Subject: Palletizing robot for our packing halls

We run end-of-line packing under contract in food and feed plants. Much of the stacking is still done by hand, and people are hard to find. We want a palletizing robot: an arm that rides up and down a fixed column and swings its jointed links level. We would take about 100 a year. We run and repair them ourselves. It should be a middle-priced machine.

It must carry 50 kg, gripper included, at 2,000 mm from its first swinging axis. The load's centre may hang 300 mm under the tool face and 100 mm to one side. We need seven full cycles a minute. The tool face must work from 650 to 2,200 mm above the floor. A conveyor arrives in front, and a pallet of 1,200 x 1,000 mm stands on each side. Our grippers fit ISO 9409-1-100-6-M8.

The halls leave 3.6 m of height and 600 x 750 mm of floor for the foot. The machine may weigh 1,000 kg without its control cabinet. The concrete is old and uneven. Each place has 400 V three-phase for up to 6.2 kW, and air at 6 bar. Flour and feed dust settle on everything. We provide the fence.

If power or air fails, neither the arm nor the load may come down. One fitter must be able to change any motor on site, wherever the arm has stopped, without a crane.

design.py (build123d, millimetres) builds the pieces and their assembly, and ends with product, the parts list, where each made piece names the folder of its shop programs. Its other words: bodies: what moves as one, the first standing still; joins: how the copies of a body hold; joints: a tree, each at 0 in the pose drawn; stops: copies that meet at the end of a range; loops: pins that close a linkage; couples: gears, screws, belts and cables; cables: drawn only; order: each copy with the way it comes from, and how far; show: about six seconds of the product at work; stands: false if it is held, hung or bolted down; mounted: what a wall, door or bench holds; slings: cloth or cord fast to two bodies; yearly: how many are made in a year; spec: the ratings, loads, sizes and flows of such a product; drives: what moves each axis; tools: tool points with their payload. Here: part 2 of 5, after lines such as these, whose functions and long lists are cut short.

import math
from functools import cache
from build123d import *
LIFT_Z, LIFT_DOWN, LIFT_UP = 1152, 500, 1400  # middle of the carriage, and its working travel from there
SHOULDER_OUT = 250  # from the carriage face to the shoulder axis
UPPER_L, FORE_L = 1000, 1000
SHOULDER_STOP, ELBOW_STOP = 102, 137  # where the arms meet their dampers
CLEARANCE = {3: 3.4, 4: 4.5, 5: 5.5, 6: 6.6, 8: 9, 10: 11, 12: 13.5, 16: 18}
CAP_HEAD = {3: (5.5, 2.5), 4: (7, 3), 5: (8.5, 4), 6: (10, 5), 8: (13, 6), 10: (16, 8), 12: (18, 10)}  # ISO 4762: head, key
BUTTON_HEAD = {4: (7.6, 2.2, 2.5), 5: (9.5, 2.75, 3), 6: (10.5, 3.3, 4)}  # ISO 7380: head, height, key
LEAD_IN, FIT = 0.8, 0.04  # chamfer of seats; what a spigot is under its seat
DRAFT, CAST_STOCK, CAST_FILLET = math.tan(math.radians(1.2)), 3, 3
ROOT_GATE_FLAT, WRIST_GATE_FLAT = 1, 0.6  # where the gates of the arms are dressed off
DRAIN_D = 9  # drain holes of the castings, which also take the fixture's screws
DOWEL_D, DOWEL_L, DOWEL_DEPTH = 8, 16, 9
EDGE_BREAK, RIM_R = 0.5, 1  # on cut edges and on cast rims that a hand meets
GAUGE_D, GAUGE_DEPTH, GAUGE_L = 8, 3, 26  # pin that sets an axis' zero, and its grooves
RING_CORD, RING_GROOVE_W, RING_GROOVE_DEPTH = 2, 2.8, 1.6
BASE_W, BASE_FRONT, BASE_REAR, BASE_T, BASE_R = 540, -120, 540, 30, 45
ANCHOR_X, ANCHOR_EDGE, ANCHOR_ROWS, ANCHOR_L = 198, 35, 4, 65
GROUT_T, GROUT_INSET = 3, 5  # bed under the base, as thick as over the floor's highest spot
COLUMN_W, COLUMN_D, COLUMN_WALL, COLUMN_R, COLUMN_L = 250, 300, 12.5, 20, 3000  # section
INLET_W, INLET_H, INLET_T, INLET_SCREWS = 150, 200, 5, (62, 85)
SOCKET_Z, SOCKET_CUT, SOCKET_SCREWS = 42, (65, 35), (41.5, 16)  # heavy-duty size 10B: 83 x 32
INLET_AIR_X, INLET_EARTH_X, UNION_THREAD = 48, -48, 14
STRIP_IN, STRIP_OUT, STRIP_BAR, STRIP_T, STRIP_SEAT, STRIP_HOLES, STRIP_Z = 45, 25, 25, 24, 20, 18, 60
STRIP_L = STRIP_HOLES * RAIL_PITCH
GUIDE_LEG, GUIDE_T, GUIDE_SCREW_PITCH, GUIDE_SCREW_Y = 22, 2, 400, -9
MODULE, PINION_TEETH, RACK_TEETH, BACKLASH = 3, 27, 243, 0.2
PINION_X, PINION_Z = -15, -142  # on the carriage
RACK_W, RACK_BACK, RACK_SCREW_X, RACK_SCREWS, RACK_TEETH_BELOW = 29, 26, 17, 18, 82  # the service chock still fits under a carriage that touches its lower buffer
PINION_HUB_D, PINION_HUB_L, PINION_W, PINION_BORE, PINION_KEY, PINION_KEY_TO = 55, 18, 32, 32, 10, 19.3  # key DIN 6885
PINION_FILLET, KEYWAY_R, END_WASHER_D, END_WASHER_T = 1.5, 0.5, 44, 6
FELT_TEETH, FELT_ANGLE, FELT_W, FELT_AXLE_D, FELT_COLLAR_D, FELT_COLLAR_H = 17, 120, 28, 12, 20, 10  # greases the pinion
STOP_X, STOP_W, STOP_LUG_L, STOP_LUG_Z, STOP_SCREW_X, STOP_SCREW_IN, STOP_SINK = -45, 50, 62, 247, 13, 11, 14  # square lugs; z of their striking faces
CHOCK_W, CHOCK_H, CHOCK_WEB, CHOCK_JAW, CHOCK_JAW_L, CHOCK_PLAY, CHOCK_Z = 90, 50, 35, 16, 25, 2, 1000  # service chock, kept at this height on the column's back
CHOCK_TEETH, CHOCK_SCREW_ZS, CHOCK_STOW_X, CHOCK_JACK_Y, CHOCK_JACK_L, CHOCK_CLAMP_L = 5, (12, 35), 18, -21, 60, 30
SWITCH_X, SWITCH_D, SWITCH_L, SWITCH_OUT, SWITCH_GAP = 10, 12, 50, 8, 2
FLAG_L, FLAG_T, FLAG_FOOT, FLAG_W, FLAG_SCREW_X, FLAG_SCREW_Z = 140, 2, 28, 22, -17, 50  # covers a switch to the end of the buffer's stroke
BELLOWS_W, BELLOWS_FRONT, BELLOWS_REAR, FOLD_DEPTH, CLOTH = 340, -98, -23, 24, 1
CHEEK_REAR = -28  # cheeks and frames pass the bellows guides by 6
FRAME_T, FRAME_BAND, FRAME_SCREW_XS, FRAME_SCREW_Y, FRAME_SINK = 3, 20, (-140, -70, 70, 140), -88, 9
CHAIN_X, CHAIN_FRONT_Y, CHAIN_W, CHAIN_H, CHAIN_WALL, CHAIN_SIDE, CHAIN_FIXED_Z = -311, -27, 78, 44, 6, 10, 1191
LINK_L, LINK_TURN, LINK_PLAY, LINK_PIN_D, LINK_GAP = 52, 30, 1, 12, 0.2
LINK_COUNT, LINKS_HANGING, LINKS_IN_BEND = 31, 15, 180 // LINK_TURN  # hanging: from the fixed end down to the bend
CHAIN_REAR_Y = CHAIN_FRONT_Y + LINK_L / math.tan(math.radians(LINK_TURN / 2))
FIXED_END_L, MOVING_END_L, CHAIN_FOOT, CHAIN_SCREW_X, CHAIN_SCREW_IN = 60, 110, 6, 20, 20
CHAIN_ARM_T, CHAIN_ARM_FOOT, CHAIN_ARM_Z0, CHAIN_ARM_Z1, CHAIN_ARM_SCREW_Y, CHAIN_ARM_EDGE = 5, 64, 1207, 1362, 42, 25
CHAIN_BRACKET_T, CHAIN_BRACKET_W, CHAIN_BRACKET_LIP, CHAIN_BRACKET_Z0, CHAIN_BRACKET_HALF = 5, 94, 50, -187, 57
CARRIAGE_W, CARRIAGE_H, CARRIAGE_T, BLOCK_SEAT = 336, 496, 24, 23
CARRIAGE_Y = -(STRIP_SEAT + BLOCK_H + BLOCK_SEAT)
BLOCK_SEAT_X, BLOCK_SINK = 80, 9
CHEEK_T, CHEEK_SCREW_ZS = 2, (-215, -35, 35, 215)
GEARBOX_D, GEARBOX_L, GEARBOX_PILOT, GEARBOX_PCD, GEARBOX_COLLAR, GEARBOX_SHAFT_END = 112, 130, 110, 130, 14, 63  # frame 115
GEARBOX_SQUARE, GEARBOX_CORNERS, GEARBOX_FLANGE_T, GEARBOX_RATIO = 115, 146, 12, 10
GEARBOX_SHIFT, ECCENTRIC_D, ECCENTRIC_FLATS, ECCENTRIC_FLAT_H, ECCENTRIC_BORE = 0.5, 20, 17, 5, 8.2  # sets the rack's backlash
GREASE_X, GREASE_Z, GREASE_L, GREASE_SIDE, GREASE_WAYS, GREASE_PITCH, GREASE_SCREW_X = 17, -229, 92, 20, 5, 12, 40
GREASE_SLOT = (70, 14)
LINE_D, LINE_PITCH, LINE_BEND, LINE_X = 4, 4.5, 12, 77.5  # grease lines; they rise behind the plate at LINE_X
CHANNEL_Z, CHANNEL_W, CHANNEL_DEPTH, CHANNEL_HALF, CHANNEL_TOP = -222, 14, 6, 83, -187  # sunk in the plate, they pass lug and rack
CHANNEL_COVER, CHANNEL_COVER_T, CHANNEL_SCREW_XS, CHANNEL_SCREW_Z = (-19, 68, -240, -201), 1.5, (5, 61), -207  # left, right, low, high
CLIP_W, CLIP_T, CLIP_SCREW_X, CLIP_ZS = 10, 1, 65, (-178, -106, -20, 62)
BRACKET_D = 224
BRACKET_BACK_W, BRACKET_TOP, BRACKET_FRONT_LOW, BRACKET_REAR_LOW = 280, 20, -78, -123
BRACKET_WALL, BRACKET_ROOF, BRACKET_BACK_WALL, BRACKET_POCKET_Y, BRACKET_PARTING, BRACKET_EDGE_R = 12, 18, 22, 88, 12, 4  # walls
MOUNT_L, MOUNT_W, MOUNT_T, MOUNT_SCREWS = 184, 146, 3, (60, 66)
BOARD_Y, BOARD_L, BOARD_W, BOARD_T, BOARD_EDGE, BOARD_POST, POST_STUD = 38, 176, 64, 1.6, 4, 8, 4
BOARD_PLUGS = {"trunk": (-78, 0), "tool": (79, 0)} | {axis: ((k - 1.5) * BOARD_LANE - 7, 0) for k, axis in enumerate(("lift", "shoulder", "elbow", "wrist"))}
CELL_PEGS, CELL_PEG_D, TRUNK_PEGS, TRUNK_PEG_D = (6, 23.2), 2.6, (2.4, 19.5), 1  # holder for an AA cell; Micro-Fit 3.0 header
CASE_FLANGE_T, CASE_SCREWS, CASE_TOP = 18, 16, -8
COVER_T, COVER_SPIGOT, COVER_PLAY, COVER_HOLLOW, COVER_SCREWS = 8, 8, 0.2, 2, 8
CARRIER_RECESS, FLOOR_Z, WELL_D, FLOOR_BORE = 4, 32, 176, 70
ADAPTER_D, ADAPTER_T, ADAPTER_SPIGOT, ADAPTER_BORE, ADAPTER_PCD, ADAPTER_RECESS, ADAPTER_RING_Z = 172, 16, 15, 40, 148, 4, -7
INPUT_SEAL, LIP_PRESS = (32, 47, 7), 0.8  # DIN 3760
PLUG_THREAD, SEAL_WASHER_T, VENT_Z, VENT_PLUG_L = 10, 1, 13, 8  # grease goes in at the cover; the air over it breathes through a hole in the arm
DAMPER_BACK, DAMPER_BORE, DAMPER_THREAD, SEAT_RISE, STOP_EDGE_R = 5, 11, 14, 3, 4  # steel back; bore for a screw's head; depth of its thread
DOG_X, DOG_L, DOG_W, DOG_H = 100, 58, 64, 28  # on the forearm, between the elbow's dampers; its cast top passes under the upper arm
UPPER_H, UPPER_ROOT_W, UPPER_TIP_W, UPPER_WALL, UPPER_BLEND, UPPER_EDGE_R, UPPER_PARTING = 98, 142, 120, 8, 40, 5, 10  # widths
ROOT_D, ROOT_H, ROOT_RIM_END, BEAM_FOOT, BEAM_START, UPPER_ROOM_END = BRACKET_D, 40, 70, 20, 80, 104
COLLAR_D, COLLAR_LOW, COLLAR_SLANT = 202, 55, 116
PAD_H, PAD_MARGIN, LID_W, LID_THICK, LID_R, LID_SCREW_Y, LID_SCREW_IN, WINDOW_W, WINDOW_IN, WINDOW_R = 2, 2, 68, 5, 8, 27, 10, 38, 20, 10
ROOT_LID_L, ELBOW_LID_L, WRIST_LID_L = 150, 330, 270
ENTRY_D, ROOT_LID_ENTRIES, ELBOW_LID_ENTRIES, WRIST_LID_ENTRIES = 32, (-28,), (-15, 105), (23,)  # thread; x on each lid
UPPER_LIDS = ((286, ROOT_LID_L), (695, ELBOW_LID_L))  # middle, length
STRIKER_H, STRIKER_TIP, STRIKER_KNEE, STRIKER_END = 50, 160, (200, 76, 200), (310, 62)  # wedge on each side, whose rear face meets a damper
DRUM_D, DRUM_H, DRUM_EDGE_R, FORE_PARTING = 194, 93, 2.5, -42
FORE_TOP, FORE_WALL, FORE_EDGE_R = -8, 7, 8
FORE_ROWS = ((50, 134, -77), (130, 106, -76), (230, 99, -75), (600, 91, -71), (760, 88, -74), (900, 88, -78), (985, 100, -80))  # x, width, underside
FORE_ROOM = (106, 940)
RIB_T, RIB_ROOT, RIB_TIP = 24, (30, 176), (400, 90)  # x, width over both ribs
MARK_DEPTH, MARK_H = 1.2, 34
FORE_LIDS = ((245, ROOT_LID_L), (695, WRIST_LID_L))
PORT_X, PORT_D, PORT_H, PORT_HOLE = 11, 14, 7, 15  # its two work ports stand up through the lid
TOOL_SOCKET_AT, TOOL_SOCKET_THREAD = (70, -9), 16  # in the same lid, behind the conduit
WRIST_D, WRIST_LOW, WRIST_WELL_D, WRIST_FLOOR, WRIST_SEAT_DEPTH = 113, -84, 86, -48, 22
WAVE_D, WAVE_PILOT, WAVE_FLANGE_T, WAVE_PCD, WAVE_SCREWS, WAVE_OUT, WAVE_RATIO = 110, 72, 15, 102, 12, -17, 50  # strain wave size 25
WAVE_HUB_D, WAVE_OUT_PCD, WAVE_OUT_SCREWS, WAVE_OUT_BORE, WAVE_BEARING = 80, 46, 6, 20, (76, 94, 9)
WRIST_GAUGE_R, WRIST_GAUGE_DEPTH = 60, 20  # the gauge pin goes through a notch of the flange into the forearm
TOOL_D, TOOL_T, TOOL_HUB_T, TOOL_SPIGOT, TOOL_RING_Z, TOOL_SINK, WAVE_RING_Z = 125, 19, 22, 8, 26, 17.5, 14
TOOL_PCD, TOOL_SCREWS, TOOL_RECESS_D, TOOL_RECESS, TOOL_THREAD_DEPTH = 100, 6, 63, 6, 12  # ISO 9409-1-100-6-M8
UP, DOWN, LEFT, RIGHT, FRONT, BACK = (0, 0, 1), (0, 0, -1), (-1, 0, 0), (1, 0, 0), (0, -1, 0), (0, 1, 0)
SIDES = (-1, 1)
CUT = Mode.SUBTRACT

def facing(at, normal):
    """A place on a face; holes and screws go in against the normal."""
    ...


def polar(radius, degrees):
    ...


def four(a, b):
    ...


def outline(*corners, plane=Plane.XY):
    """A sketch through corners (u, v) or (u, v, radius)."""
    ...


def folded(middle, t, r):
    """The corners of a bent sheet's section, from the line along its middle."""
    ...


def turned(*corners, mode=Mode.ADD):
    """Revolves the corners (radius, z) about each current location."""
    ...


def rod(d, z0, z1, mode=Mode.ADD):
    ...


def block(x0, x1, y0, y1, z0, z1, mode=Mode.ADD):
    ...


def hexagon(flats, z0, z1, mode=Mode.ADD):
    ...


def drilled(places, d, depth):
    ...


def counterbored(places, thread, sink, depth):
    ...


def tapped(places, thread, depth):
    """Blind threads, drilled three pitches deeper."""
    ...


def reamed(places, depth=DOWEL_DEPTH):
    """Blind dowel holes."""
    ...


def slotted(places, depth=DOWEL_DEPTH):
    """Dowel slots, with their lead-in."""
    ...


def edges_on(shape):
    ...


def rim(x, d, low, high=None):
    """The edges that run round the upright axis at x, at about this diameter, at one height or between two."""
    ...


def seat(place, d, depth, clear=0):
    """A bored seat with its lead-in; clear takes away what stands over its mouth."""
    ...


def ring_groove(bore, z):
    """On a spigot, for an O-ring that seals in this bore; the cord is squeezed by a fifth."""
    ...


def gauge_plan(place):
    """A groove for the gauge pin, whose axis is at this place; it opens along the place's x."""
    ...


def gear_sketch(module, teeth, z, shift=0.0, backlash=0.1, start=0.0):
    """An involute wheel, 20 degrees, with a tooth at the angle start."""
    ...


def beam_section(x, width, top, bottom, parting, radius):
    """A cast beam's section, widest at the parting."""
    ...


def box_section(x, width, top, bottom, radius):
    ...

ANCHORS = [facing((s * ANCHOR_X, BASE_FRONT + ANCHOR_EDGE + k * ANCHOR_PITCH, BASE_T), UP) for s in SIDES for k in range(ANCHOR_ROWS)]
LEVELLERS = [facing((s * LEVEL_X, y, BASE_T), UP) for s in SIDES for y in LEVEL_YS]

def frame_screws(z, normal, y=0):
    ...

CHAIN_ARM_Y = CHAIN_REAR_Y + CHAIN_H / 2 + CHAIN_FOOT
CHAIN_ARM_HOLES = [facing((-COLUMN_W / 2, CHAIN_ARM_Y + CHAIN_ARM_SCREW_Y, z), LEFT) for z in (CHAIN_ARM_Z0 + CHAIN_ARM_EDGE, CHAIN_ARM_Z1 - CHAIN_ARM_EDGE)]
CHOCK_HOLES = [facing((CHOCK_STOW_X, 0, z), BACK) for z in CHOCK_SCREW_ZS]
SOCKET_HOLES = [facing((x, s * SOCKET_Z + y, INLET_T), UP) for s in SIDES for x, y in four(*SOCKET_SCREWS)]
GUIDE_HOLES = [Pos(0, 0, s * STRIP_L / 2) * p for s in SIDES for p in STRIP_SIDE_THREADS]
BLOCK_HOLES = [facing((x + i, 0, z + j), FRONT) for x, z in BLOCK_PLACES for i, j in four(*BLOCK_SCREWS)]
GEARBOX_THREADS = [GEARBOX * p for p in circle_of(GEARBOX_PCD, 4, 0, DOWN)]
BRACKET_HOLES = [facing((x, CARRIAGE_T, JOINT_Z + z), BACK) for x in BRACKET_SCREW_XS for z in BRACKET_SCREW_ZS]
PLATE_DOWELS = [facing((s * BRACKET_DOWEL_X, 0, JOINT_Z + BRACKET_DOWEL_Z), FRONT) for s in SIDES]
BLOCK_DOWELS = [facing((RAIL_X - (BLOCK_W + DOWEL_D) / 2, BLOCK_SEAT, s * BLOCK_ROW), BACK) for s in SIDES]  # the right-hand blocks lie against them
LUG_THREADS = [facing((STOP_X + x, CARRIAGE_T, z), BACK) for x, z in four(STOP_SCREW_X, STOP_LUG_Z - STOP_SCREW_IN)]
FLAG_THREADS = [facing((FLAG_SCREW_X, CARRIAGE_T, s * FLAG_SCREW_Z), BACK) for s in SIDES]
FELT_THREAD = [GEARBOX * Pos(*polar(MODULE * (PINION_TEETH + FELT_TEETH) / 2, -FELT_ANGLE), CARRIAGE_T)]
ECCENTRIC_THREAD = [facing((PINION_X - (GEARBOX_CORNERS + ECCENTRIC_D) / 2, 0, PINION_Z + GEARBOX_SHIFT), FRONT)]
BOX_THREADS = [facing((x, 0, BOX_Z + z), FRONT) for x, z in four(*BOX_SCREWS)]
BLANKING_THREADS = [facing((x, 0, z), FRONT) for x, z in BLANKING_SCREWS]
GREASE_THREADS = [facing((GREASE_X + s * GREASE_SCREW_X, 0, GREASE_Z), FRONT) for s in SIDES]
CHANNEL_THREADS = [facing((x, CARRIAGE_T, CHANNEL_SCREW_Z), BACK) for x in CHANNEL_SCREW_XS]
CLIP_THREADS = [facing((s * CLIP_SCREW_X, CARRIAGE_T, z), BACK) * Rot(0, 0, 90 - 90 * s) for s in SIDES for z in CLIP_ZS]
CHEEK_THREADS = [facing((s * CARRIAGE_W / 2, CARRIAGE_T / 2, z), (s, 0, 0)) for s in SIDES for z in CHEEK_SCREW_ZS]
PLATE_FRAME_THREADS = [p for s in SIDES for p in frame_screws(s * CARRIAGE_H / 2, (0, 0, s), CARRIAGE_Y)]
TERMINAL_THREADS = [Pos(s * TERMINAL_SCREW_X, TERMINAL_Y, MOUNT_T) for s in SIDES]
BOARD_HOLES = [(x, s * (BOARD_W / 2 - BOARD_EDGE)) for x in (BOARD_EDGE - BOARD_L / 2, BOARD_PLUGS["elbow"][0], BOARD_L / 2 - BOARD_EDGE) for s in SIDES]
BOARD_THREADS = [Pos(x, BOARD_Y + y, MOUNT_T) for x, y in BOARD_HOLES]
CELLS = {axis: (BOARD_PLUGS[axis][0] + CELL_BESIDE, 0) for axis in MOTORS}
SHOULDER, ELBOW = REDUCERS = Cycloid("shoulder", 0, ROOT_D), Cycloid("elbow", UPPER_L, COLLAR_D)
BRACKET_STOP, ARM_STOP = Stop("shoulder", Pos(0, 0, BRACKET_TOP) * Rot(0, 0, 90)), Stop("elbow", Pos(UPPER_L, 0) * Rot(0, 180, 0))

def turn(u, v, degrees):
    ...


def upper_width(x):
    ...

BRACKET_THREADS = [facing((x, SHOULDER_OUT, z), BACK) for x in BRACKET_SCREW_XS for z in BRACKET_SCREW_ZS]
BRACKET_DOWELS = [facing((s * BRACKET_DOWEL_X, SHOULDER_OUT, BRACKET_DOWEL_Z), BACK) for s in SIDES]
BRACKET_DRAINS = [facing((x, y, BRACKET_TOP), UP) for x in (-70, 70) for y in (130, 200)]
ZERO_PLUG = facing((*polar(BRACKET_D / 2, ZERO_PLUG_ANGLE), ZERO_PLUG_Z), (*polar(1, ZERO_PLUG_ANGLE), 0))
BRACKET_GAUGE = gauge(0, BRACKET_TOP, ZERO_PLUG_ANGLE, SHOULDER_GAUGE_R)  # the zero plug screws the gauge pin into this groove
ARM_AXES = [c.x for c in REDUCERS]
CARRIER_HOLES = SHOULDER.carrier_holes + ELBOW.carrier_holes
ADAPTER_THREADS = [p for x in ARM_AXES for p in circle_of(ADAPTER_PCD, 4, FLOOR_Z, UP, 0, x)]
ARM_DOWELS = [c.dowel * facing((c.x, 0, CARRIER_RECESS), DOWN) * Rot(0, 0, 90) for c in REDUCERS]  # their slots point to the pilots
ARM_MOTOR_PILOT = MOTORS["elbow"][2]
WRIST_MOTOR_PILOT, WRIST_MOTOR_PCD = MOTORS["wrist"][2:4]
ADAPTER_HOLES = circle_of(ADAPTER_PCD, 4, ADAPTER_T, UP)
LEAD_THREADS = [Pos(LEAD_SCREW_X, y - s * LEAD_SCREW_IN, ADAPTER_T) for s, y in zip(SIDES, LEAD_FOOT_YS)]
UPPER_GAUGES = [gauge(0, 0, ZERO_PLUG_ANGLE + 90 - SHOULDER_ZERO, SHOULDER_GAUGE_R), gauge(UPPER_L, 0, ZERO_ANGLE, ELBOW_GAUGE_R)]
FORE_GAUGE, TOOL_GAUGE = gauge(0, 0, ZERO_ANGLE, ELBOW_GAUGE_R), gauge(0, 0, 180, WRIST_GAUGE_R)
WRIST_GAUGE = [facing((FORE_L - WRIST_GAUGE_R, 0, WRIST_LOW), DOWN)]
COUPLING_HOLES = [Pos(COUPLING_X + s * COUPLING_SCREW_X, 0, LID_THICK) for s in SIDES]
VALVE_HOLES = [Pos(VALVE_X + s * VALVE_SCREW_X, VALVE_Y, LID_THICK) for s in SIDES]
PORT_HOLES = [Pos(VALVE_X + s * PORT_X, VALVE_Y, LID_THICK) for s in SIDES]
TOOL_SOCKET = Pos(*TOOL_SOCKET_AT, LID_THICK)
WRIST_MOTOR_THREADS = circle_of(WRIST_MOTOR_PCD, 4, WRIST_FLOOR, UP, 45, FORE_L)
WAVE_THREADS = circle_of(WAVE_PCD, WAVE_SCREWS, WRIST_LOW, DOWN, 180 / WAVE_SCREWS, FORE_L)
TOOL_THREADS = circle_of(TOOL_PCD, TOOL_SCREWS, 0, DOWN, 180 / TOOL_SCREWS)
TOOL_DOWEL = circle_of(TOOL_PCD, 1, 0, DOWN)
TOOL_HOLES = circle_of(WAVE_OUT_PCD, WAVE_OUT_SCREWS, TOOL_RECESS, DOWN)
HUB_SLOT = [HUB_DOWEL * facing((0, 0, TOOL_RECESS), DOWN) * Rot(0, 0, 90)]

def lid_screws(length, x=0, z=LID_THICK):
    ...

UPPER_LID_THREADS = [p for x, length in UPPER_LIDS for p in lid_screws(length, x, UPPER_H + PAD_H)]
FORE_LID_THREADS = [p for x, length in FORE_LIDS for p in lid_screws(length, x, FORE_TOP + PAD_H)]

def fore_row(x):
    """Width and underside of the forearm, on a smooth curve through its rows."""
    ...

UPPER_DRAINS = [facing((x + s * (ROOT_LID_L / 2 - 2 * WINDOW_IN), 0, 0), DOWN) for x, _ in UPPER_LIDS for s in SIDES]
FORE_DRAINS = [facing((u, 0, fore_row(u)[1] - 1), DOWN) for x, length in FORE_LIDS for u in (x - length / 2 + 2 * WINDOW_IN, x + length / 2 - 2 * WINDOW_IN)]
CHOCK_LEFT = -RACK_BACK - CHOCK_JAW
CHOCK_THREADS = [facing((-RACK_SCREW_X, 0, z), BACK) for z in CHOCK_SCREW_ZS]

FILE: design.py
CHOCK_JACK, CHOCK_CLAMP = facing((0, CHOCK_JACK_Y, 0), DOWN), facing((CHOCK_LEFT + CHOCK_W, CHOCK_JAW_L / 2, CHOCK_H / 2), RIGHT)
CHOCK_CLAMP_JAW = CHOCK_LEFT + CHOCK_W - RACK_BACK - CHOCK_PLAY


def make_service_chock():
    """Holds the carriage at any height before the lift motor, with its brake, comes off; x = 0 is the rack's pitch line, y = 0 its front.

    With the lower bellows let down it is slid onto the rack under the carriage, where its teeth are in plain view.
    The clamp screw draws them home, and the jack screw is run up against the carriage plate.
    """
    with BuildPart() as chock:
        block(CHOCK_LEFT, CHOCK_LEFT + CHOCK_W, -CHOCK_WEB, CHOCK_JAW_L, 0, CHOCK_H)
        block(-RACK_BACK, RACK_BACK + CHOCK_PLAY, 0, CHOCK_JAW_L, 0, CHOCK_H, CUT)
        tapped(CHOCK_THREADS, 8, 18)
        drilled(CHOCK_HOLES, CLEARANCE[8], CHOCK_WEB)
        drilled([CHOCK_JACK], 16, CHOCK_H)
        drilled([CHOCK_CLAMP], 16, CHOCK_CLAMP_JAW)
    return chock.part


def make_bellows_guide(dressed=True):
    """Measured from the rail's middle, like the strips that carry it."""
    x, y = STRIP_OUT + GUIDE_T / 2, -GUIDE_LEG + GUIDE_T / 2
    with BuildPart() as guide:
        extrude(outline(*folded([(x, 0), (x, y), (STRIP_OUT + GUIDE_LEG - GUIDE_T, y)], GUIDE_T, GUIDE_T)), STRIP_L, both=True)
        if dressed:
            lengthwise = guide.edges().filter_by(Axis.Z).filter_by(lambda e: e.center().X > x)
            chamfer(lengthwise.group_by(Axis.X)[-1] + lengthwise.group_by(Axis.Y)[-1], EDGE_BREAK)
        drilled([p * Pos(0, 0, GUIDE_T) for p in GUIDE_HOLES], CLEARANCE[5], GUIDE_T)
    return guide.part


def u_band(inset, side, front, z=0, rear=BELLOWS_REAR):
    """The bellows' plan: a U that lies inset from its outside."""
    x, y = BELLOWS_W / 2 - inset, BELLOWS_FRONT + inset
    right = [(x, y), (x, rear), (x - side, rear), (x - side, y + front)]
    return outline(*right, *[(-u, v) for u, v in right[::-1]], plane=Plane.XY.offset(z))


def make_bellows_frame():
    sink = (FRAME_SINK - CLEARANCE[4]) / 2
    with BuildPart() as frame:
        extrude(u_band(0, FOLD_DEPTH + CLOTH, FRAME_BAND, rear=CHEEK_REAR), FRAME_T, dir=UP)
        with Locations(*frame_screws(FRAME_T, UP)):
            turned((0, 0), (FRAME_SINK / 2, 0), (CLEARANCE[4] / 2, -sink), (CLEARANCE[4] / 2, -FRAME_T), (0, -FRAME_T), mode=CUT)
    return frame.part


def make_connector_plate():
    with BuildPart() as plate:
        with BuildSketch():
            RectangleRounded(INLET_W, INLET_H, 8)
            with Locations((0, -SOCKET_Z), (0, SOCKET_Z)):
                RectangleRounded(*SOCKET_CUT, 3, mode=CUT)
        extrude(amount=INLET_T)
        drilled([Pos(x, y, INLET_T) for x, y in four(*INLET_SCREWS)], CLEARANCE[6], INLET_T)
        drilled(SOCKET_HOLES, 4, INLET_T)
        drilled([Pos(INLET_AIR_X, 0, INLET_T)], UNION_THREAD, INLET_T)
        drilled([Pos(INLET_EARTH_X, 0, INLET_T)], 6, INLET_T)
    return plate.part


def chain_bends(lift):
    """The angle at each link's first pin; the bend travels half as far as the carriage."""
    start = LINKS_HANGING - lift / 2 / LINK_L
    return [LINK_TURN * max(0, min(k + 1, start + LINKS_IN_BEND) - max(k, start)) for k in range(LINK_COUNT)]


LINKS = [Pos(CHAIN_X, CHAIN_REAR_Y, CHAIN_FIXED_Z) * Rot(180, 0, 0)]
for bend in chain_bends(0)[1:]:
    LINKS.append(LINKS[-1] * Pos(0, 0, LINK_L) * Rot(-bend, 0, 0))
FIXED_END, MOVING_END = LINKS[0] * Rot(0, 180, 0), LINKS[-1] * Pos(0, 0, LINK_L)
CHAIN_THREADS = {length: [facing((s * CHAIN_SCREW_X, -CHAIN_H / 2 - CHAIN_FOOT, length - CHAIN_SCREW_IN), FRONT) for s in SIDES] for length in (FIXED_END_L, MOVING_END_L)}
FIXED_END_SCREWS = [FIXED_END * p * Pos(0, 0, CHAIN_ARM_T) for p in CHAIN_THREADS[FIXED_END_L]]
MOVING_END_SCREWS = [MOVING_END * p * Pos(0, 0, CHAIN_BRACKET_T) for p in CHAIN_THREADS[MOVING_END_L]]
CHAIN_ARM = Pos(-COLUMN_W / 2, CHAIN_ARM_Y, CHAIN_ARM_Z0)
CHAIN_BRACKET_Y = CHAIN_FRONT_Y - CHAIN_H / 2 - CHAIN_FOOT
CHAIN_BRACKET = Pos(-CARRIAGE_W / 2 - CHEEK_T, CHAIN_BRACKET_Y, LIFT_Z)


def make_chain_arm():
    t, tip = CHAIN_ARM_T, CHAIN_X - CHAIN_W / 2 + COLUMN_W / 2
    high, low = CHAIN_ARM_Z1 - CHAIN_ARM_Z0, CHAIN_FIXED_Z + FIXED_END_L - CHAIN_ARM_Z0
    with BuildPart() as arm:
        extrude(outline(*folded([(tip, t / 2), (-t / 2, t / 2), (-t / 2, CHAIN_ARM_FOOT)], t, t)), high, dir=UP)
        extrude(outline((tip, low), (tip + CHAIN_W, low), (-8 * t, high), (tip, high), plane=Plane.XZ), t, dir=BACK, mode=CUT)
        drilled([CHAIN_ARM.inverse() * p * Pos(0, 0, t) for p in CHAIN_ARM_HOLES], CLEARANCE[8], t)
        drilled([CHAIN_ARM.inverse() * p for p in FIXED_END_SCREWS], CLEARANCE[5], t)
    return arm.part


# ================================================================ carriage
def channel_plan():
    """The U in the back of the carriage plate in which the grease lines lie."""
    low, high, inner = CHANNEL_Z - CHANNEL_W / 2, CHANNEL_Z + CHANNEL_W / 2, CHANNEL_HALF - CHANNEL_W
    right = [(CHANNEL_HALF, low, 6), (CHANNEL_HALF, CHANNEL_TOP, 6), (inner, CHANNEL_TOP, 6), (inner, high, 8)]
    return outline(*right, *[(-c[0], *c[1:]) for c in right[::-1]], plane=Plane.XZ.offset(-CARRIAGE_T))


def make_carriage_plate():
    with BuildPart() as plate:
        block(-CARRIAGE_W / 2, CARRIAGE_W / 2, 0, CARRIAGE_T, -CARRIAGE_H / 2, CARRIAGE_H / 2)
        chamfer(plate.edges().group_by(Axis.Y)[0], EDGE_BREAK)
        for s in SIDES:
            block(s * BLOCK_SEAT_X, s * CARRIAGE_W / 2, BLOCK_SEAT, CARRIAGE_T, -CARRIAGE_H / 2, CARRIAGE_H / 2, CUT)
        with BuildSketch(Plane.XZ):
            with Locations((PINION_X, PINION_Z)):
                SlotOverall(GEARBOX_PILOT + 2 * GEARBOX_SHIFT, GEARBOX_PILOT)  # the gearbox slides in it toward the rack
        extrude(amount=CARRIAGE_T, dir=BACK, mode=CUT)
        chamfer(plate.faces().sort_by(Axis.Y)[0].inner_wires().edges(), LEAD_IN)
        with BuildSketch(Plane.XZ):
            with Locations((GREASE_X, GREASE_Z)):
                SlotOverall(*GREASE_SLOT)
        extrude(amount=CARRIAGE_T, dir=BACK, mode=CUT)
        extrude(channel_plan(), CHANNEL_DEPTH, dir=FRONT, mode=CUT)
        counterbored(BLOCK_HOLES, 8, BLOCK_SINK, CARRIAGE_T)
        tapped(GEARBOX_THREADS + ECCENTRIC_THREAD, 8, 15)
        counterbored(BRACKET_HOLES, 12, 13, CARRIAGE_T)
        reamed(PLATE_DOWELS + BLOCK_DOWELS)
        tapped(LUG_THREADS + FELT_THREAD, 10, 15)
        tapped(BOX_THREADS, 6, 13)
        tapped(GREASE_THREADS + BLANKING_THREADS + FLAG_THREADS, 5, 12)
        tapped(CHEEK_THREADS, 6, 13)
        tapped(PLATE_FRAME_THREADS + CHANNEL_THREADS + CLIP_THREADS, 4, 10)
    return plate.part


CHANNEL_COVER_AT = facing((0, CARRIAGE_T, 0), BACK)


def make_channel_cover():
    """Keeps the grease lines in their channel, between the lower lug and the far side of the rack."""
    left, right, low, high = CHANNEL_COVER
    with BuildPart() as cover:
        with BuildSketch():
            with Locations(((left + right) / 2, -(low + high) / 2)):
                RectangleRounded(right - left, high - low, 3)
        extrude(amount=CHANNEL_COVER_T)
        drilled([CHANNEL_COVER_AT.inverse() * p * Pos(0, 0, CHANNEL_COVER_T) for p in CHANNEL_THREADS], CLEARANCE[4], CHANNEL_COVER_T)
    return cover.part


LUG_HOLES = [facing((s * STOP_SCREW_X, STOP_LUG_L, STOP_SCREW_IN), BACK) for s in SIDES]


def make_stop_lug():
    """z = 0 meets the buffer."""
    with BuildPart() as lug:
        block(-STOP_W / 2, STOP_W / 2, 0, STOP_LUG_L, 0, STOP_W)
        counterbored(LUG_HOLES, 10, STOP_SINK, STOP_LUG_L)
    return lug.part


def make_switch_flag():
    """Stands on the back of the carriage plate."""
    t, tip = FLAG_T, -CARRIAGE_Y - CARRIAGE_T - SWITCH_OUT - SWITCH_GAP
    with BuildPart() as flag:
        extrude(outline(*folded([(-FLAG_FOOT, t / 2), (-t / 2, t / 2), (-t / 2, tip - t / 2), (FLAG_W, tip - t / 2)], t, t)), FLAG_L / 2, both=True)
        drilled([Pos(0, t - CARRIAGE_T) * p for p in FLAG_THREADS], CLEARANCE[5], t)
    return flag.part


def make_backlash_eccentric():
    """Bears on the gearbox's flange and takes the teeth's thrust; a quarter turn either way moves the pinion by GEARBOX_SHIFT."""
    with BuildPart() as eccentric:
        rod(ECCENTRIC_D, 0, GEARBOX_FLANGE_T)
        for s in SIDES:
            block(-ECCENTRIC_D, ECCENTRIC_D, s * ECCENTRIC_FLATS / 2, s * ECCENTRIC_D, GEARBOX_FLANGE_T - ECCENTRIC_FLAT_H, GEARBOX_FLANGE_T, CUT)
        drilled([Pos(0, GEARBOX_SHIFT, GEARBOX_FLANGE_T)], ECCENTRIC_BORE, GEARBOX_FLANGE_T)
    return eccentric.part


def make_carriage_cheek(dressed=True):
    with BuildPart() as cheek:
        with BuildSketch():
            with Locations(((CHEEK_REAR - CARRIAGE_Y) / 2, 0)):
                RectangleRounded(CHEEK_REAR - CARRIAGE_Y, CARRIAGE_H, 2)
            with Locations(*[(CARRIAGE_T / 2, z) for z in CHEEK_SCREW_ZS]):
                Circle(CLEARANCE[6] / 2, mode=CUT)
        extrude(amount=CHEEK_T)
        if dressed:
            chamfer([e for side in cheek.faces().filter_by(Plane.XY) for e in side.outer_wire().edges()], EDGE_BREAK)
    return cheek.part


def make_chain_bracket():
    t, half = CHAIN_BRACKET_T, CHAIN_BRACKET_HALF
    outer, foot = CHAIN_X - CHAIN_W / 2 - t - CHAIN_BRACKET.position.X, CARRIAGE_Y - CHAIN_BRACKET_Y
    with BuildPart() as bracket:
        section = folded([(outer - t / 2, CHAIN_BRACKET_LIP), (outer - t / 2, -t / 2), (-t / 2, -t / 2), (-t / 2, foot)], t, t)
        extrude(outline(*section, plane=Plane.XY.offset(half)), half - CHAIN_BRACKET_Z0, dir=DOWN)
        notch = outline((outer + CHAIN_BRACKET_W, CHAIN_BRACKET_Z0), (0, CHAIN_BRACKET_Z0), (0, -half), (outer + CHAIN_BRACKET_W, -half, 10), plane=Plane.XZ)
        extrude(notch, -foot, dir=FRONT, mode=CUT)
        drilled([facing((-t, foot + CARRIAGE_T / 2, z), LEFT) for z in CHEEK_SCREW_ZS[1:3]], CLEARANCE[6], t)
        drilled([CHAIN_BRACKET.inverse() * p for p in MOVING_END_SCREWS], CLEARANCE[5], t)
    return bracket.part


def make_pinion():
    top, bore = PINION_HUB_L + PINION_W, PINION_BORE / 2
    with BuildPart() as pinion:
        turned((0, 0), (PINION_HUB_D / 2 - LEAD_IN, 0), (PINION_HUB_D / 2, LEAD_IN), (PINION_HUB_D / 2, PINION_HUB_L, PINION_FILLET),
               (PINION_HUB_D / 2 + 3, PINION_HUB_L), (PINION_HUB_D / 2 + 3, PINION_HUB_L + 1), (0, PINION_HUB_L + 1))
        extrude(gear_sketch(MODULE, PINION_TEETH, PINION_HUB_L, backlash=BACKLASH), PINION_W)
        turned((0, 0), (bore + LEAD_IN, 0), (bore, LEAD_IN), (bore, top - LEAD_IN), (bore + LEAD_IN, top), (0, top), mode=CUT)
        with BuildSketch():
            RectangleRounded(PINION_KEY_TO, PINION_KEY, KEYWAY_R, align=(Align.MIN, Align.CENTER))
        extrude(amount=top, mode=CUT)
    return pinion.part


def make_end_washer():
    r, hole = END_WASHER_D / 2, CLEARANCE[12] / 2
    with BuildPart() as washer:
        turned((hole, 0), (r, 0), (r, END_WASHER_T - LEAD_IN), (r - LEAD_IN, END_WASHER_T), (hole, END_WASHER_T))
    return washer.part


def make_mounting_plate():
    with BuildPart() as plate:
        with BuildSketch():
            RectangleRounded(MOUNT_L, MOUNT_W, 3)
        extrude(amount=MOUNT_T)
        drilled([Pos(x, y, MOUNT_T) for x, y in four(*MOUNT_SCREWS)], CLEARANCE[4], MOUNT_T)
        drilled(TERMINAL_THREADS, 4, MOUNT_T)
        drilled(BOARD_THREADS, 3, MOUNT_T)
    return plate.part


def make_encoder_board():
    with BuildPart() as board:
        with BuildSketch():
            Rectangle(BOARD_L, BOARD_W)
            with Locations(*BOARD_HOLES):
                Circle(1.6, mode=CUT)
            with Locations(*[Vector(cell) + s * Vector(CELL_PEGS) for cell in CELLS.values() for s in SIDES]):
                Circle(CELL_PEG_D / 2, mode=CUT)
            with Locations(*[Vector(BOARD_PLUGS["trunk"]) + Vector(TRUNK_PEGS[0], s * TRUNK_PEGS[1]) for s in SIDES]):
                Circle(TRUNK_PEG_D / 2, mode=CUT)
        extrude(amount=BOARD_T)
    return board.part


# ================================================================ castings
def well(d, floor, mouth, stock, cast):
    """A cast pocket whose floor is machined; cast gives it with the stock still on."""
    rough = floor + math.copysign(stock, mouth - floor)
    bottom = [(0, rough), (d / 2, rough, CAST_FILLET)] if cast else [(0, floor), (d / 2, floor), (d / 2, rough + math.copysign(CAST_FILLET, mouth - floor))]
    turned(*bottom, (d / 2 + 1.5 * DRAFT * abs(mouth - rough), mouth), (0, mouth), mode=CUT)

def skirt(c, cast=False):
    """The room under a reducer."""
    well(c.skirt_d, -c.seat_depth, BRACKET_REAR_LOW - 5, CAST_STOCK, cast)


def reducer_seat(c, top):
    """Recess, pilot and threads for a cycloidal reducer's case and its cover."""
    rod(c.recess_d, top, -CASE_FLANGE_T, CUT)
    seat(Pos(0, 0, -CASE_FLANGE_T), c.pilot, c.seat_depth - CASE_FLANGE_T)
    skirt(c)
    seat(facing((0, 0, -c.seat_depth), DOWN), c.pilot, 2 * LEAD_IN)
    tapped(c.case_threads, 8, 15)
    tapped(c.cover_threads, 5, 11)


def drafted(plan, bottom, top):
    """Extrudes a plan both ways from the parting on which it lies."""
    parting = plan.face().center().Z
    for way, height in ((UP, top - parting), (DOWN, parting - bottom)):
        with BuildPart() as half:
            extrude(plan, height, dir=way)
            walls = half.faces().filter_by(lambda f: abs(f.normal_at().Z) < 0.5)
            draft(walls, Plane((0, 0, parting), z_dir=way), math.degrees(math.atan(DRAFT)))
        add(half.part)


def cast_lug(foot, corners, tall):
    """A lug with draft and round edges on a flat face of the casting, into which it is filleted."""
    with BuildPart(mode=Mode.PRIVATE) as lug:
        extrude(outline(*[(*c, STOP_EDGE_R + 2) for c in corners]), tall, dir=UP, taper=math.degrees(math.atan(DRAFT)))
        fillet(lug.edges().group_by(Axis.Z)[-1], CAST_FILLET)
    add(foot * lug.part)
    root = foot * lug.faces().sort_by(Axis.Z)[0]
    fillet(edges_on(root), CAST_FILLET)


def stop_lug(stop):
    """Cast with stock on its two seats."""
    face, outer = CAST_STOCK - stop.aside, stop.inner + stop.wide
    half = [turn(u, v, stop.angle) for u, v in [(stop.inner, face), (outer, face)] + [(outer, -stop.aside - stop.heel)] * bool(stop.heel)]
    cast_lug(stop.foot, [(x, -y) for x, y in half] + half[::-1], stop.tall)


def damper_seats(stop):
    with Locations(*stop.seats):
        block(-stop.wide, stop.wide, -stop.high / 2, stop.high / 2, 0, 2 * CAST_STOCK, CUT)
    tapped(stop.threads, 6, DAMPER_THREAD)


def bracket_plan(z, inset, back):
    r = BRACKET_D / 2 - inset
    flare = math.degrees(math.atan2(BRACKET_BACK_W / 2, SHOULDER_OUT) - math.asin(BRACKET_D / 2 / math.hypot(BRACKET_BACK_W / 2, SHOULDER_OUT)))
    x, y = polar(r, -flare)
    half = x + (back - y) * math.tan(math.radians(flare))
    with BuildSketch(Plane.XY.offset(z)) as plan:
        with BuildLine():
            ThreePointArc((-x, y), (0, -r), (x, y))
            Polyline((x, y), (half, back), (-half, back), (-x, y))
        make_face()
    return plan.sketch


@cache
def bracket_skin():
    """The shoulder bracket's outside, its back still with stock and draft."""
    r, back = BRACKET_D / 2, SHOULDER_OUT + 6
    rise = (BRACKET_FRONT_LOW - BRACKET_REAR_LOW) / BRACKET_D
    with BuildPart() as skin:
        drafted(bracket_plan(BRACKET_PARTING, 0, back), BRACKET_REAR_LOW, BRACKET_TOP)
        fillet(skin.edges().group_by(Axis.Z)[-1].filter_by(lambda e: e.center().Y < SHOULDER_OUT), BRACKET_EDGE_R)
        wedge = outline((r, BRACKET_REAR_LOW), (-2 * r, BRACKET_REAR_LOW), (-2 * r, BRACKET_REAR_LOW + 3 * r * rise), plane=Plane.YZ)
        extrude(wedge, BRACKET_BACK_W, both=True, mode=CUT)
        roof = BRACKET_TOP - BRACKET_ROOF
        with BuildSketch(Plane.XY.offset(BRACKET_REAR_LOW)) as pocket:
            add(bracket_plan(0, BRACKET_WALL + 2, SHOULDER_OUT - BRACKET_BACK_WALL + 3))
            Rectangle(BRACKET_BACK_W, 2 * BRACKET_POCKET_Y, mode=CUT)
            with Locations(Rot(0, 0, -90)):
                Circle(r - 1, mode=CUT)
            fillet(pocket.vertices(), 12)
        extrude(amount=roof - BRACKET_REAR_LOW, dir=UP, taper=1.5, mode=CUT)
        fillet(skin.edges().filter_by_position(Axis.Z, roof - 0.1, roof + 0.1).filter_by(lambda e: e.bounding_box().size.Z < 0.1), 6)
        stop_lug(BRACKET_STOP)
    return skin.part


def make_shoulder_bracket():
    with BuildPart() as bracket:
        add(bracket_skin())
        split(bisect_by=Plane.XZ.offset(-SHOULDER_OUT), keep=Keep.TOP)
        reducer_seat(SHOULDER, BRACKET_TOP)
        drilled(BRACKET_THREADS, 12, BRACKET_BACK_WALL + 2)
        reamed(BRACKET_DOWELS[:1])
        slotted(BRACKET_DOWELS[1:])
        drilled(BRACKET_DRAINS, DRAIN_D, BRACKET_ROOF)
        drilled([ZERO_PLUG], 10, (BRACKET_D - SHOULDER.recess_d) / 2 + 1)
        damper_seats(BRACKET_STOP)
        extrude(gauge_plan(BRACKET_GAUGE), GAUGE_L, dir=DOWN, mode=CUT)
    return bracket.part


def pad_plan(x, length, z):
    with BuildSketch(Plane.XY.offset(z)) as plan:
        with Locations((x, 0)):
            RectangleRounded(length + 2 * PAD_MARGIN, LID_W + 2 * PAD_MARGIN, LID_R + PAD_MARGIN)
    return plan.sketch


def pads(lids, top, stock=0):
    for x, length in lids:
        with BuildPart(mode=Mode.PRIVATE) as pad:
            extrude(pad_plan(x, length, top - 1), 1 + PAD_H + stock, taper=2)
            if not stock:
                chamfer(pad.edges().group_by(Axis.Z)[-1], EDGE_BREAK)
        add(pad.part)


def windows(lids, top, rise):
    for x, length in lids:
        with BuildSketch(Plane.XY.offset(top - 15)) as window:
            with Locations((x, 0)):
                RectangleRounded(length - 2 * WINDOW_IN, WINDOW_W, WINDOW_R)
        extrude(window.sketch, 15 + rise)


def striker(side):
    """Its rear face lies flat on the shoulder's damper at SHOULDER_STOP."""
    stop = BRACKET_STOP
    root, tip = [turn(u, stop.aside - stop.thick, 180 - SHOULDER_STOP - stop.angle) for u in (WELL_D / 2, STRIKER_TIP)]
    corners = [(*root, 2 * STOP_EDGE_R), (STRIKER_END[0], root[1] - STOP_EDGE_R, STOP_EDGE_R + 1), (*STRIKER_END, STOP_EDGE_R + 1), STRIKER_KNEE, (*tip, STOP_EDGE_R + 2)]
    with BuildPart() as wedge:
        drafted(outline(*[(x, side * y, r) for x, y, r in corners[::side]], plane=Plane.XY.offset(UPPER_PARTING)), 0, STRIKER_H)
        fillet(wedge.edges().group_by(Axis.Z)[-1], STOP_EDGE_R)
        fillet(wedge.edges().group_by(Axis.Z)[0], CAST_FILLET)
    return wedge.part


def motor_wells(cast=False):
    with Locations(*[(x, 0, 0) for x in ARM_AXES]):
        well(WELL_D, FLOOR_Z, UPPER_H + 1, CAST_STOCK, cast)
    for x in ARM_AXES:
        fillet(rim(x, WELL_D, ROOT_H, UPPER_H), RIM_R)


@cache
def upper_arm_skin():
    crease = UPPER_L + COLLAR_D / 2 - COLLAR_SLANT
    with BuildPart() as skin:
        with BuildSketch(Plane.XY.offset(UPPER_PARTING), mode=Mode.PRIVATE) as plan:
            Polygon((0, -UPPER_ROOT_W / 2), (UPPER_L, -UPPER_TIP_W / 2), (UPPER_L, UPPER_TIP_W / 2), (0, UPPER_ROOT_W / 2), align=None)
            Circle(ROOT_D / 2)
            with Locations(Pos(UPPER_L, 0) * Rot(0, 0, 180)):
                Circle(COLLAR_D / 2)
            fillet(plan.vertices().filter_by(lambda v: abs(v.Y) > 1), UPPER_BLEND)
        drafted(plan.sketch, 0, UPPER_H)
        slant = outline((crease, UPPER_H), (crease + 2 * COLLAR_SLANT, UPPER_H), (crease + 2 * COLLAR_SLANT, 2 * COLLAR_LOW - UPPER_H), plane=Plane.XZ)
        extrude(slant, COLLAR_D, both=True, mode=CUT)
        fillet(skin.edges().filter_by(lambda e: e.bounding_box().min.Z > ROOT_H and abs(e.center().Y) + abs(e.center().X - crease) > 1), UPPER_EDGE_R)
        fillet(skin.edges().group_by(Axis.Z)[0], 3)
        step = outline((-ROOT_D, ROOT_H), (BEAM_FOOT, ROOT_H, 20), (BEAM_START, UPPER_H + 0.01, 30), (BEAM_START + 30, UPPER_H + 0.01), (BEAM_START + 30, 2 * UPPER_H), (-ROOT_D, 2 * UPPER_H), plane=Plane.XZ)
        extrude(step, ROOT_D, both=True, mode=CUT)
        with BuildPart(mode=Mode.PRIVATE) as root:
            split(skin.part, Plane.YZ.offset(ROOT_RIM_END), Keep.BOTTOM)
            fillet(rim(0, ROOT_D, ROOT_H, UPPER_H).filter_by(lambda e: e.center().X < ROOT_RIM_END - 1), RIM_R)
        split(bisect_by=Plane.YZ.offset(ROOT_RIM_END))
        add(root.part)
        stop_lug(ARM_STOP)
        add([striker(side) for side in SIDES])
    return skin.part


@cache
def upper_arm_room(rise=PAD_H + 1):
    """The core: hollow beam and windows."""
    with BuildPart() as room:
        loft([box_section(x, upper_width(x) - 2 * UPPER_WALL - 2, UPPER_H - UPPER_WALL, UPPER_WALL, 8) for x in (UPPER_ROOM_END, UPPER_L - UPPER_ROOM_END)], ruled=True)
        fillet([e for f in room.faces().filter_by(Axis.X) for e in f.edges()], 5)
        windows(UPPER_LIDS, UPPER_H, rise)
    return room.part


def make_upper_arm():
    with BuildPart() as arm:
        add(upper_arm_skin())
        pads(UPPER_LIDS, UPPER_H)
        add(upper_arm_room(), mode=CUT)
        block(-ROOT_D, ROOT_GATE_FLAT - ROOT_D / 2, -ROOT_D, ROOT_D, 0, ROOT_H, CUT)
        motor_wells()
        for c in REDUCERS:
            seat(Pos(c.x, 0, FLOOR_Z), FLOOR_BORE, FLOOR_Z)
            seat(facing((c.x, 0, 0), DOWN), c.carrier_d, CARRIER_RECESS)
            with Locations(c.vent):
                rod(PLUG_THREAD - 1, 0, -c.vent_l, CUT)
                rod(PLUG_THREAD, 2, -VENT_PLUG_L - 3, CUT)
        counterbored(CARRIER_HOLES, 10, 11, FLOOR_Z)
        tapped(ADAPTER_THREADS, 8, 15)
        slotted(ARM_DOWELS)
        damper_seats(ARM_STOP)
        for place in UPPER_GAUGES:
            extrude(gauge_plan(place), GAUGE_L, dir=UP, mode=CUT)
        drilled(UPPER_DRAINS, DRAIN_D, UPPER_WALL + 2)
        drilled(UPPER_LID_THREADS, 5, UPPER_WALL + PAD_H + 1)
    return arm.part


def drum(d, top, bottom, faced=False):
    """A faced drum has a sharp lower edge."""
    r = d / 2
    low = (r - DRAFT * (FORE_PARTING - bottom), bottom)
    turned((0, bottom), low if faced else (*low, DRUM_EDGE_R), (r, FORE_PARTING), (r - DRAFT * (top - FORE_PARTING), top, DRUM_EDGE_R), (0, top))


def stations(x0, x1, count=16):
    return [x0 + (x1 - x0) * k / count for k in range(count + 1)]


def wrist_well(cast=False):
    with Locations((FORE_L, 0, 0)):
        well(WRIST_WELL_D, WRIST_FLOOR, 0, FORE_PARTING + 1 - WRIST_FLOOR, cast)


def forearm_rims():
    """The cast mouths of skirt and wrist well."""
    fillet(rim(0, ELBOW.skirt_d, -DRUM_H) + rim(FORE_L, WRIST_WELL_D, FORE_TOP + 2), RIM_R)


@cache
def forearm_skin(stock=0):
    """stock is added under the wrist."""
    r = DRUM_D / 2 + DRAFT * FORE_PARTING
    with BuildPart() as skin:
        loft([beam_section(x, fore_row(x)[0], FORE_TOP, fore_row(x)[1], FORE_PARTING, FORE_EDGE_R) for x in stations(FORE_ROWS[0][0], FORE_ROWS[-1][0])])
        for x, width in (RIB_ROOT, RIB_TIP):
            with BuildSketch(Plane.YZ.offset(x)):
                with Locations((0, FORE_PARTING)):
                    RectangleRounded(width, RIB_T, RIB_T / 2 - 1)
        loft(ruled=True)
        drum(DRUM_D, 0, -DRUM_H)
        with Locations((FORE_L, 0, 0)):
            drum(WRIST_D, FORE_TOP + 2, WRIST_LOW - stock, faced=not stock)
        flat = outline((-r + MARK_DEPTH, 0), (-r - DRAFT * MARK_H, -MARK_H), (-r - 5, -MARK_H), (-r - 5, 0), plane=Plane.XZ)
        extrude(flat, 30, both=True, mode=CUT)
        cast_lug(Pos(0, 0, FORE_TOP), [(DOG_X, -DOG_W / 2), (DOG_X + DOG_L, -DOG_W / 2), (DOG_X + DOG_L, DOG_W / 2), (DOG_X, DOG_W / 2)], DOG_H)
    return skin.part


@cache
def forearm_room(rise=PAD_H + 1):
    with BuildPart() as room:
        loft([box_section(x, fore_row(x)[0] - 2 * FORE_WALL - 1, FORE_TOP - FORE_WALL, fore_row(x)[1] + FORE_WALL, 5) for x in stations(*FORE_ROOM, 12)])
        fillet([e for f in room.faces().filter_by(Axis.X) for e in f.edges()], CAST_FILLET)
        windows(FORE_LIDS, FORE_TOP, rise)
    return room.part


def make_forearm():
    with BuildPart() as arm:
        add(forearm_skin())
        pads(FORE_LIDS, FORE_TOP)
        add(forearm_room(), mode=CUT)
        block(FORE_L + WRIST_D / 2 - WRIST_GATE_FLAT, FORE_L + WRIST_D, -WRIST_D, WRIST_D, WRIST_LOW, 0, CUT)
        reducer_seat(ELBOW, 0)
        wrist_well()
        forearm_rims()
        chamfer(rim(0, ELBOW.recess_d, 0).group_by(SortBy.RADIUS)[0] + rim(FORE_L, WRIST_D, WRIST_LOW), EDGE_BREAK)
        seat(Pos(FORE_L, 0, WRIST_FLOOR), WRIST_MOTOR_PILOT, WRIST_FLOOR - WRIST_LOW)
        seat(facing((FORE_L, 0, WRIST_LOW), DOWN), WAVE_PILOT, WRIST_SEAT_DEPTH)
        tapped(WRIST_MOTOR_THREADS, 5, 9)
        tapped(WAVE_THREADS, 4, 12)
        extrude(gauge_plan(FORE_GAUGE), GAUGE_L, dir=DOWN, mode=CUT)
        reamed(WRIST_GAUGE, WRIST_GAUGE_DEPTH)
        drilled(FORE_LID_THREADS, 5, FORE_WALL + PAD_H + 1)
        drilled(FORE_DRAINS, DRAIN_D, FORE_WALL + 3)
    return arm.part


# ================================================================ turned pieces and lids of the arm
def make_motor_adapter(joint):
    r, spigot, pilot, seal, c = ADAPTER_D / 2, (FLOOR_BORE - FIT) / 2, ARM_MOTOR_PILOT / 2, INPUT_SEAL[1] / 2, LEAD_IN
    low, floor, stop = -ADAPTER_SPIGOT, ADAPTER_T - ADAPTER_RECESS, INPUT_SEAL[2] - ADAPTER_SPIGOT
    with BuildPart() as adapter:
        turned((seal + c, low), (spigot - c, low), (spigot, low + c), (spigot, 0),
               (r - c, 0), (r, c), (r, ADAPTER_T - c), (r - c, ADAPTER_T), (pilot + c, ADAPTER_T), (pilot, ADAPTER_T - c), (pilot, floor),
               (ADAPTER_BORE / 2, floor), (ADAPTER_BORE / 2, stop), (seal, stop), (seal, low + c))
        ring_groove(FLOOR_BORE, ADAPTER_RING_Z)
        counterbored(ADAPTER_HOLES, 8, 8.5, ADAPTER_T)
        drilled(joint.motor_threads, 8, ADAPTER_T)
        if joint is SHOULDER:
            drilled(LEAD_THREADS, 5, ADAPTER_T)
    return adapter.part


def make_reducer_cover(joint):
    r, spigot, hollow, c = joint.cover_d / 2, (joint.pilot - COVER_PLAY) / 2, joint.hollow_d / 2, LEAD_IN
    with BuildPart() as cover:
        turned((0, -COVER_T), (r - c, -COVER_T), (r, c - COVER_T), (r, 0), (spigot, 0),
               (spigot, COVER_SPIGOT - c), (spigot - c, COVER_SPIGOT), (hollow, COVER_SPIGOT), (hollow, -COVER_HOLLOW), (0, -COVER_HOLLOW))
        ring_groove(joint.pilot, COVER_SPIGOT / 2)
        drilled(joint.cover_holes, CLEARANCE[5], COVER_T)
        drilled(joint.inlet, PLUG_THREAD, COVER_T)
    return cover.part


def make_tool_flange():
    """z = 0 is the tool face, to ISO 9409-1-100-6-M8; its threads and dowel hole are blind, so that no screw of the gripper reaches the reducer's."""
    r, recess, spigot, top, c = TOOL_D / 2, TOOL_RECESS_D / 2, (WAVE_OUT_BORE - FIT) / 2, TOOL_HUB_T + TOOL_SPIGOT, LEAD_IN
    with BuildPart() as flange:
        turned((0, TOOL_RECESS), (recess, TOOL_RECESS), (recess, c), (recess + c, 0), (r - c, 0), (r, c), (r, TOOL_T - c), (r - c, TOOL_T),
               (WAVE_HUB_D / 2, TOOL_T), (WAVE_HUB_D / 2, TOOL_HUB_T), (spigot, TOOL_HUB_T), (spigot, top - c), (spigot - c, top), (0, top))
        ring_groove(WAVE_OUT_BORE, TOOL_RING_Z)
        tapped(TOOL_THREADS, 8, TOOL_THREAD_DEPTH)
        reamed(TOOL_DOWEL, TOOL_THREAD_DEPTH)
        slotted(HUB_SLOT, TOOL_HUB_T - TOOL_RECESS)
        extrude(gauge_plan(TOOL_GAUGE), TOOL_T, dir=UP, mode=CUT)
        counterbored(TOOL_HOLES, 6, TOOL_SINK - TOOL_RECESS, TOOL_HUB_T - TOOL_RECESS)
    return flange.part


def arm_lid(length, entries, *holes, dressed=False):
    with BuildPart() as lid:
        with BuildSketch():
            RectangleRounded(length, LID_W, LID_R)
        extrude(amount=LID_THICK)
        if dressed:
            chamfer(lid.edges().group_by(Axis.Z)[-1], EDGE_BREAK)
        drilled(lid_screws(length), CLEARANCE[5], LID_THICK)
        drilled([Pos(x, 0, LID_THICK) for x in entries], ENTRY_D, LID_THICK)
        for places, d in holes:
            drilled(places, d, LID_THICK)
    return lid.part


def make_root_lid():
    return arm_lid(ROOT_LID_L, ROOT_LID_ENTRIES)


def make_elbow_lid(dressed=True):
    """Too long for the tumbler, which breaks the edges of the other lids."""
    return arm_lid(ELBOW_LID_L, ELBOW_LID_ENTRIES, (COUPLING_HOLES, CLEARANCE[5]), dressed=dressed)


def make_wrist_lid():
    return arm_lid(WRIST_LID_L, WRIST_LID_ENTRIES, (VALVE_HOLES, CLEARANCE[4]), (PORT_HOLES, PORT_HOLE), ([TOOL_SOCKET], TOOL_SOCKET_THREAD))


# ================================================================ standard parts
def shank(d, length):
    c = min(0.6, 0.12 * d)
    return (0, -length), (d / 2 - c, -length), (d / 2, c - length)


@cache
def make_cap_screw(d, length):
    head, key = CAP_HEAD[d]
    with BuildPart() as screw:
        turned(*shank(d, length), (d / 2, 0), (head / 2, 0), (head / 2, 0.9 * d), (0.445 * head, d), (0, d))
        hexagon(key, 0.45 * d, d, CUT)
    return screw.part


@cache
def make_button_screw(d, length):
    head, high, key = BUTTON_HEAD[d]
    with BuildPart() as screw:
        turned(*shank(d, length), (d / 2, 0), (head / 2, 0), (head / 2, 0.15 * high), (0.42 * head, 0.55 * high), (0.21 * head, high), (0, high))
        hexagon(key, 0.35 * high, high, CUT)
    return screw.part


def make_frame_screw():
    with BuildPart() as screw:  # ISO 10642 M4 x 10
        turned(*shank(4, 10), (2, -2.48), (4.48, 0), (0, 0))
        hexagon(2.5, -1.8, 0, CUT)
    return screw.part


def make_set_screw(length):
    with BuildPart() as screw:  # ISO 4026 M16
        turned(*shank(16, length), (8, 0), (0, 0))
        hexagon(8, -10, 0, CUT)
    return screw.part


def make_anchor_stud():
    with BuildPart() as stud:  # drawn from the floor up
        turned(*shank(16, ANCHOR_L), (8, -0.6), (7.4, 0), (0, 0))
    return stud.part


def make_grout_bed():
    """Injected on site inside a strip of foam tape, round the greased anchors and levelling screws."""
    with BuildPart() as bed:
        with BuildSketch():
            with Locations((0, (BASE_FRONT + BASE_REAR) / 2)):
                RectangleRounded(BASE_W - 2 * GROUT_INSET, BASE_REAR - BASE_FRONT - 2 * GROUT_INSET, BASE_R - GROUT_INSET)
        extrude(amount=GROUT_T)
        drilled(ANCHORS + LEVELLERS, CLEARANCE[16], BASE_T)
    return bed.part


def make_nut(d, flats, high):
    with BuildPart() as nut:
        hexagon(flats, 0, high)
        turned((d / 2, 0), (flats / 2, 0), (0.58 * flats, 0.1 * high), (0.58 * flats, 0.9 * high), (flats / 2, high), (d / 2, high), mode=Mode.INTERSECT)
    return nut.part


def make_ring(bore, outside, high):
    with BuildPart() as ring:
        turned((bore / 2, 0), (outside / 2, 0), (outside / 2, high), (bore / 2, high))
    return ring.part


def make_dowel():
    r = DOWEL_D / 2
    with BuildPart() as dowel:  # ISO 2338
        turned((0, 0), (r - 0.8, 0), (r, 0.8), (r, DOWEL_L - 0.8), (r - 0.8, DOWEL_L), (0, DOWEL_L))
    return dowel.part


def make_o_ring(bore):
    with BuildPart() as ring:
        Torus((bore + RING_CORD) / 2, RING_CORD / 2)
    return ring.part


def make_spigot_ring(bore):
    """An O-ring as it sits in its groove, stretched by 0.4."""
    return make_o_ring(bore - RING_GROOVE_DEPTH - RING_CORD)


def make_grease_plug():
    with BuildPart() as plug:  # DIN 908, with its sealing ring
        turned(*shank(PLUG_THREAD, 7), (PLUG_THREAD / 2, 0), (7, 0), (7, 3.5), (6.5, 4), (0, 4))
        hexagon(5, -1, 4, CUT)
    return plug.part


def make_vent_plug():
    """A breather: the air passes the porous wall between its socket and its hollow."""
    with BuildPart() as plug:
        turned(*shank(PLUG_THREAD, VENT_PLUG_L), (PLUG_THREAD / 2, 0), (0, 0))
        hexagon(5, -4, 0, CUT)
        rod(6, -5.5, -VENT_PLUG_L, CUT)
    return plug.part


def make_damper(stop):
    """Polyurethane on a steel back, which takes the heads of its screws."""
    with BuildPart() as damper:
        block(-stop.wide / 2, stop.wide / 2, -stop.high / 2, stop.high / 2, 0, stop.thick)
        fillet(damper.edges().group_by(Axis.Z)[-1], 2)
        places = [hole * Pos(0, 0, stop.thick) for hole in stop.holes]
        drilled(places, DAMPER_BORE, stop.thick - DAMPER_BACK)
        drilled(places, CLEARANCE[6], stop.thick)
    return damper.part


def make_line_clip():
    """For two grease lines; its screw is at the origin."""
    far, top = LINE_X - CLIP_SCREW_X + (LINE_D + CLIP_T) / 2, LINE_D + CLIP_T / 2
    near = far - LINE_PITCH - LINE_D - CLIP_T
    with BuildPart() as clip:
        section = folded([(-CLIP_W / 2, CLIP_T / 2), (near, CLIP_T / 2), (near, top), (far, top), (far, 0)], CLIP_T, CLIP_T)
        extrude(outline(*section, plane=Plane.XZ), CLIP_W / 2, both=True)
        drilled([Pos(0, 0, CLIP_T)], CLEARANCE[4], CLIP_T)
    return clip.part


def make_felt_axle():
    """Drawn solid, simplified: grease comes in at the collar and leaves under the felt."""
    r, top = FELT_AXLE_D / 2, FELT_COLLAR_H + FELT_W + 0.4
    with BuildPart() as axle:
        turned(*shank(10, 12), (5, 0), (FELT_COLLAR_D / 2, 0), (FELT_COLLAR_D / 2, FELT_COLLAR_H - 0.4), (r, FELT_COLLAR_H - 0.4), (r, top),
               (FELT_COLLAR_D / 2, top), (FELT_COLLAR_D / 2, top + 4), (0, top + 4))
        hexagon(6, top, top + 4, CUT)
    return axle.part


def make_felt_pinion():
    with BuildPart() as felt:
        extrude(gear_sketch(MODULE, FELT_TEETH, FELT_COLLAR_H, backlash=BACKLASH, start=180 - FELT_ANGLE + 180 / FELT_TEETH), FELT_W)
        rod(FELT_AXLE_D + 0.2, FELT_COLLAR_H, FELT_COLLAR_H + FELT_W, CUT)
    return felt.part


def make_lip_seal(shaft, outside, high):
    r, out = shaft / 2, outside / 2
    with BuildPart() as seal:
        turned((r + 1, high), (out, high), (out, 0), (out - 2, 0), (out - 2, high - 2), (r + 2.5, high - 2), (r + 2, 1), (r + 0.4, 1), (r - LIP_PRESS, 2))
    return seal.part
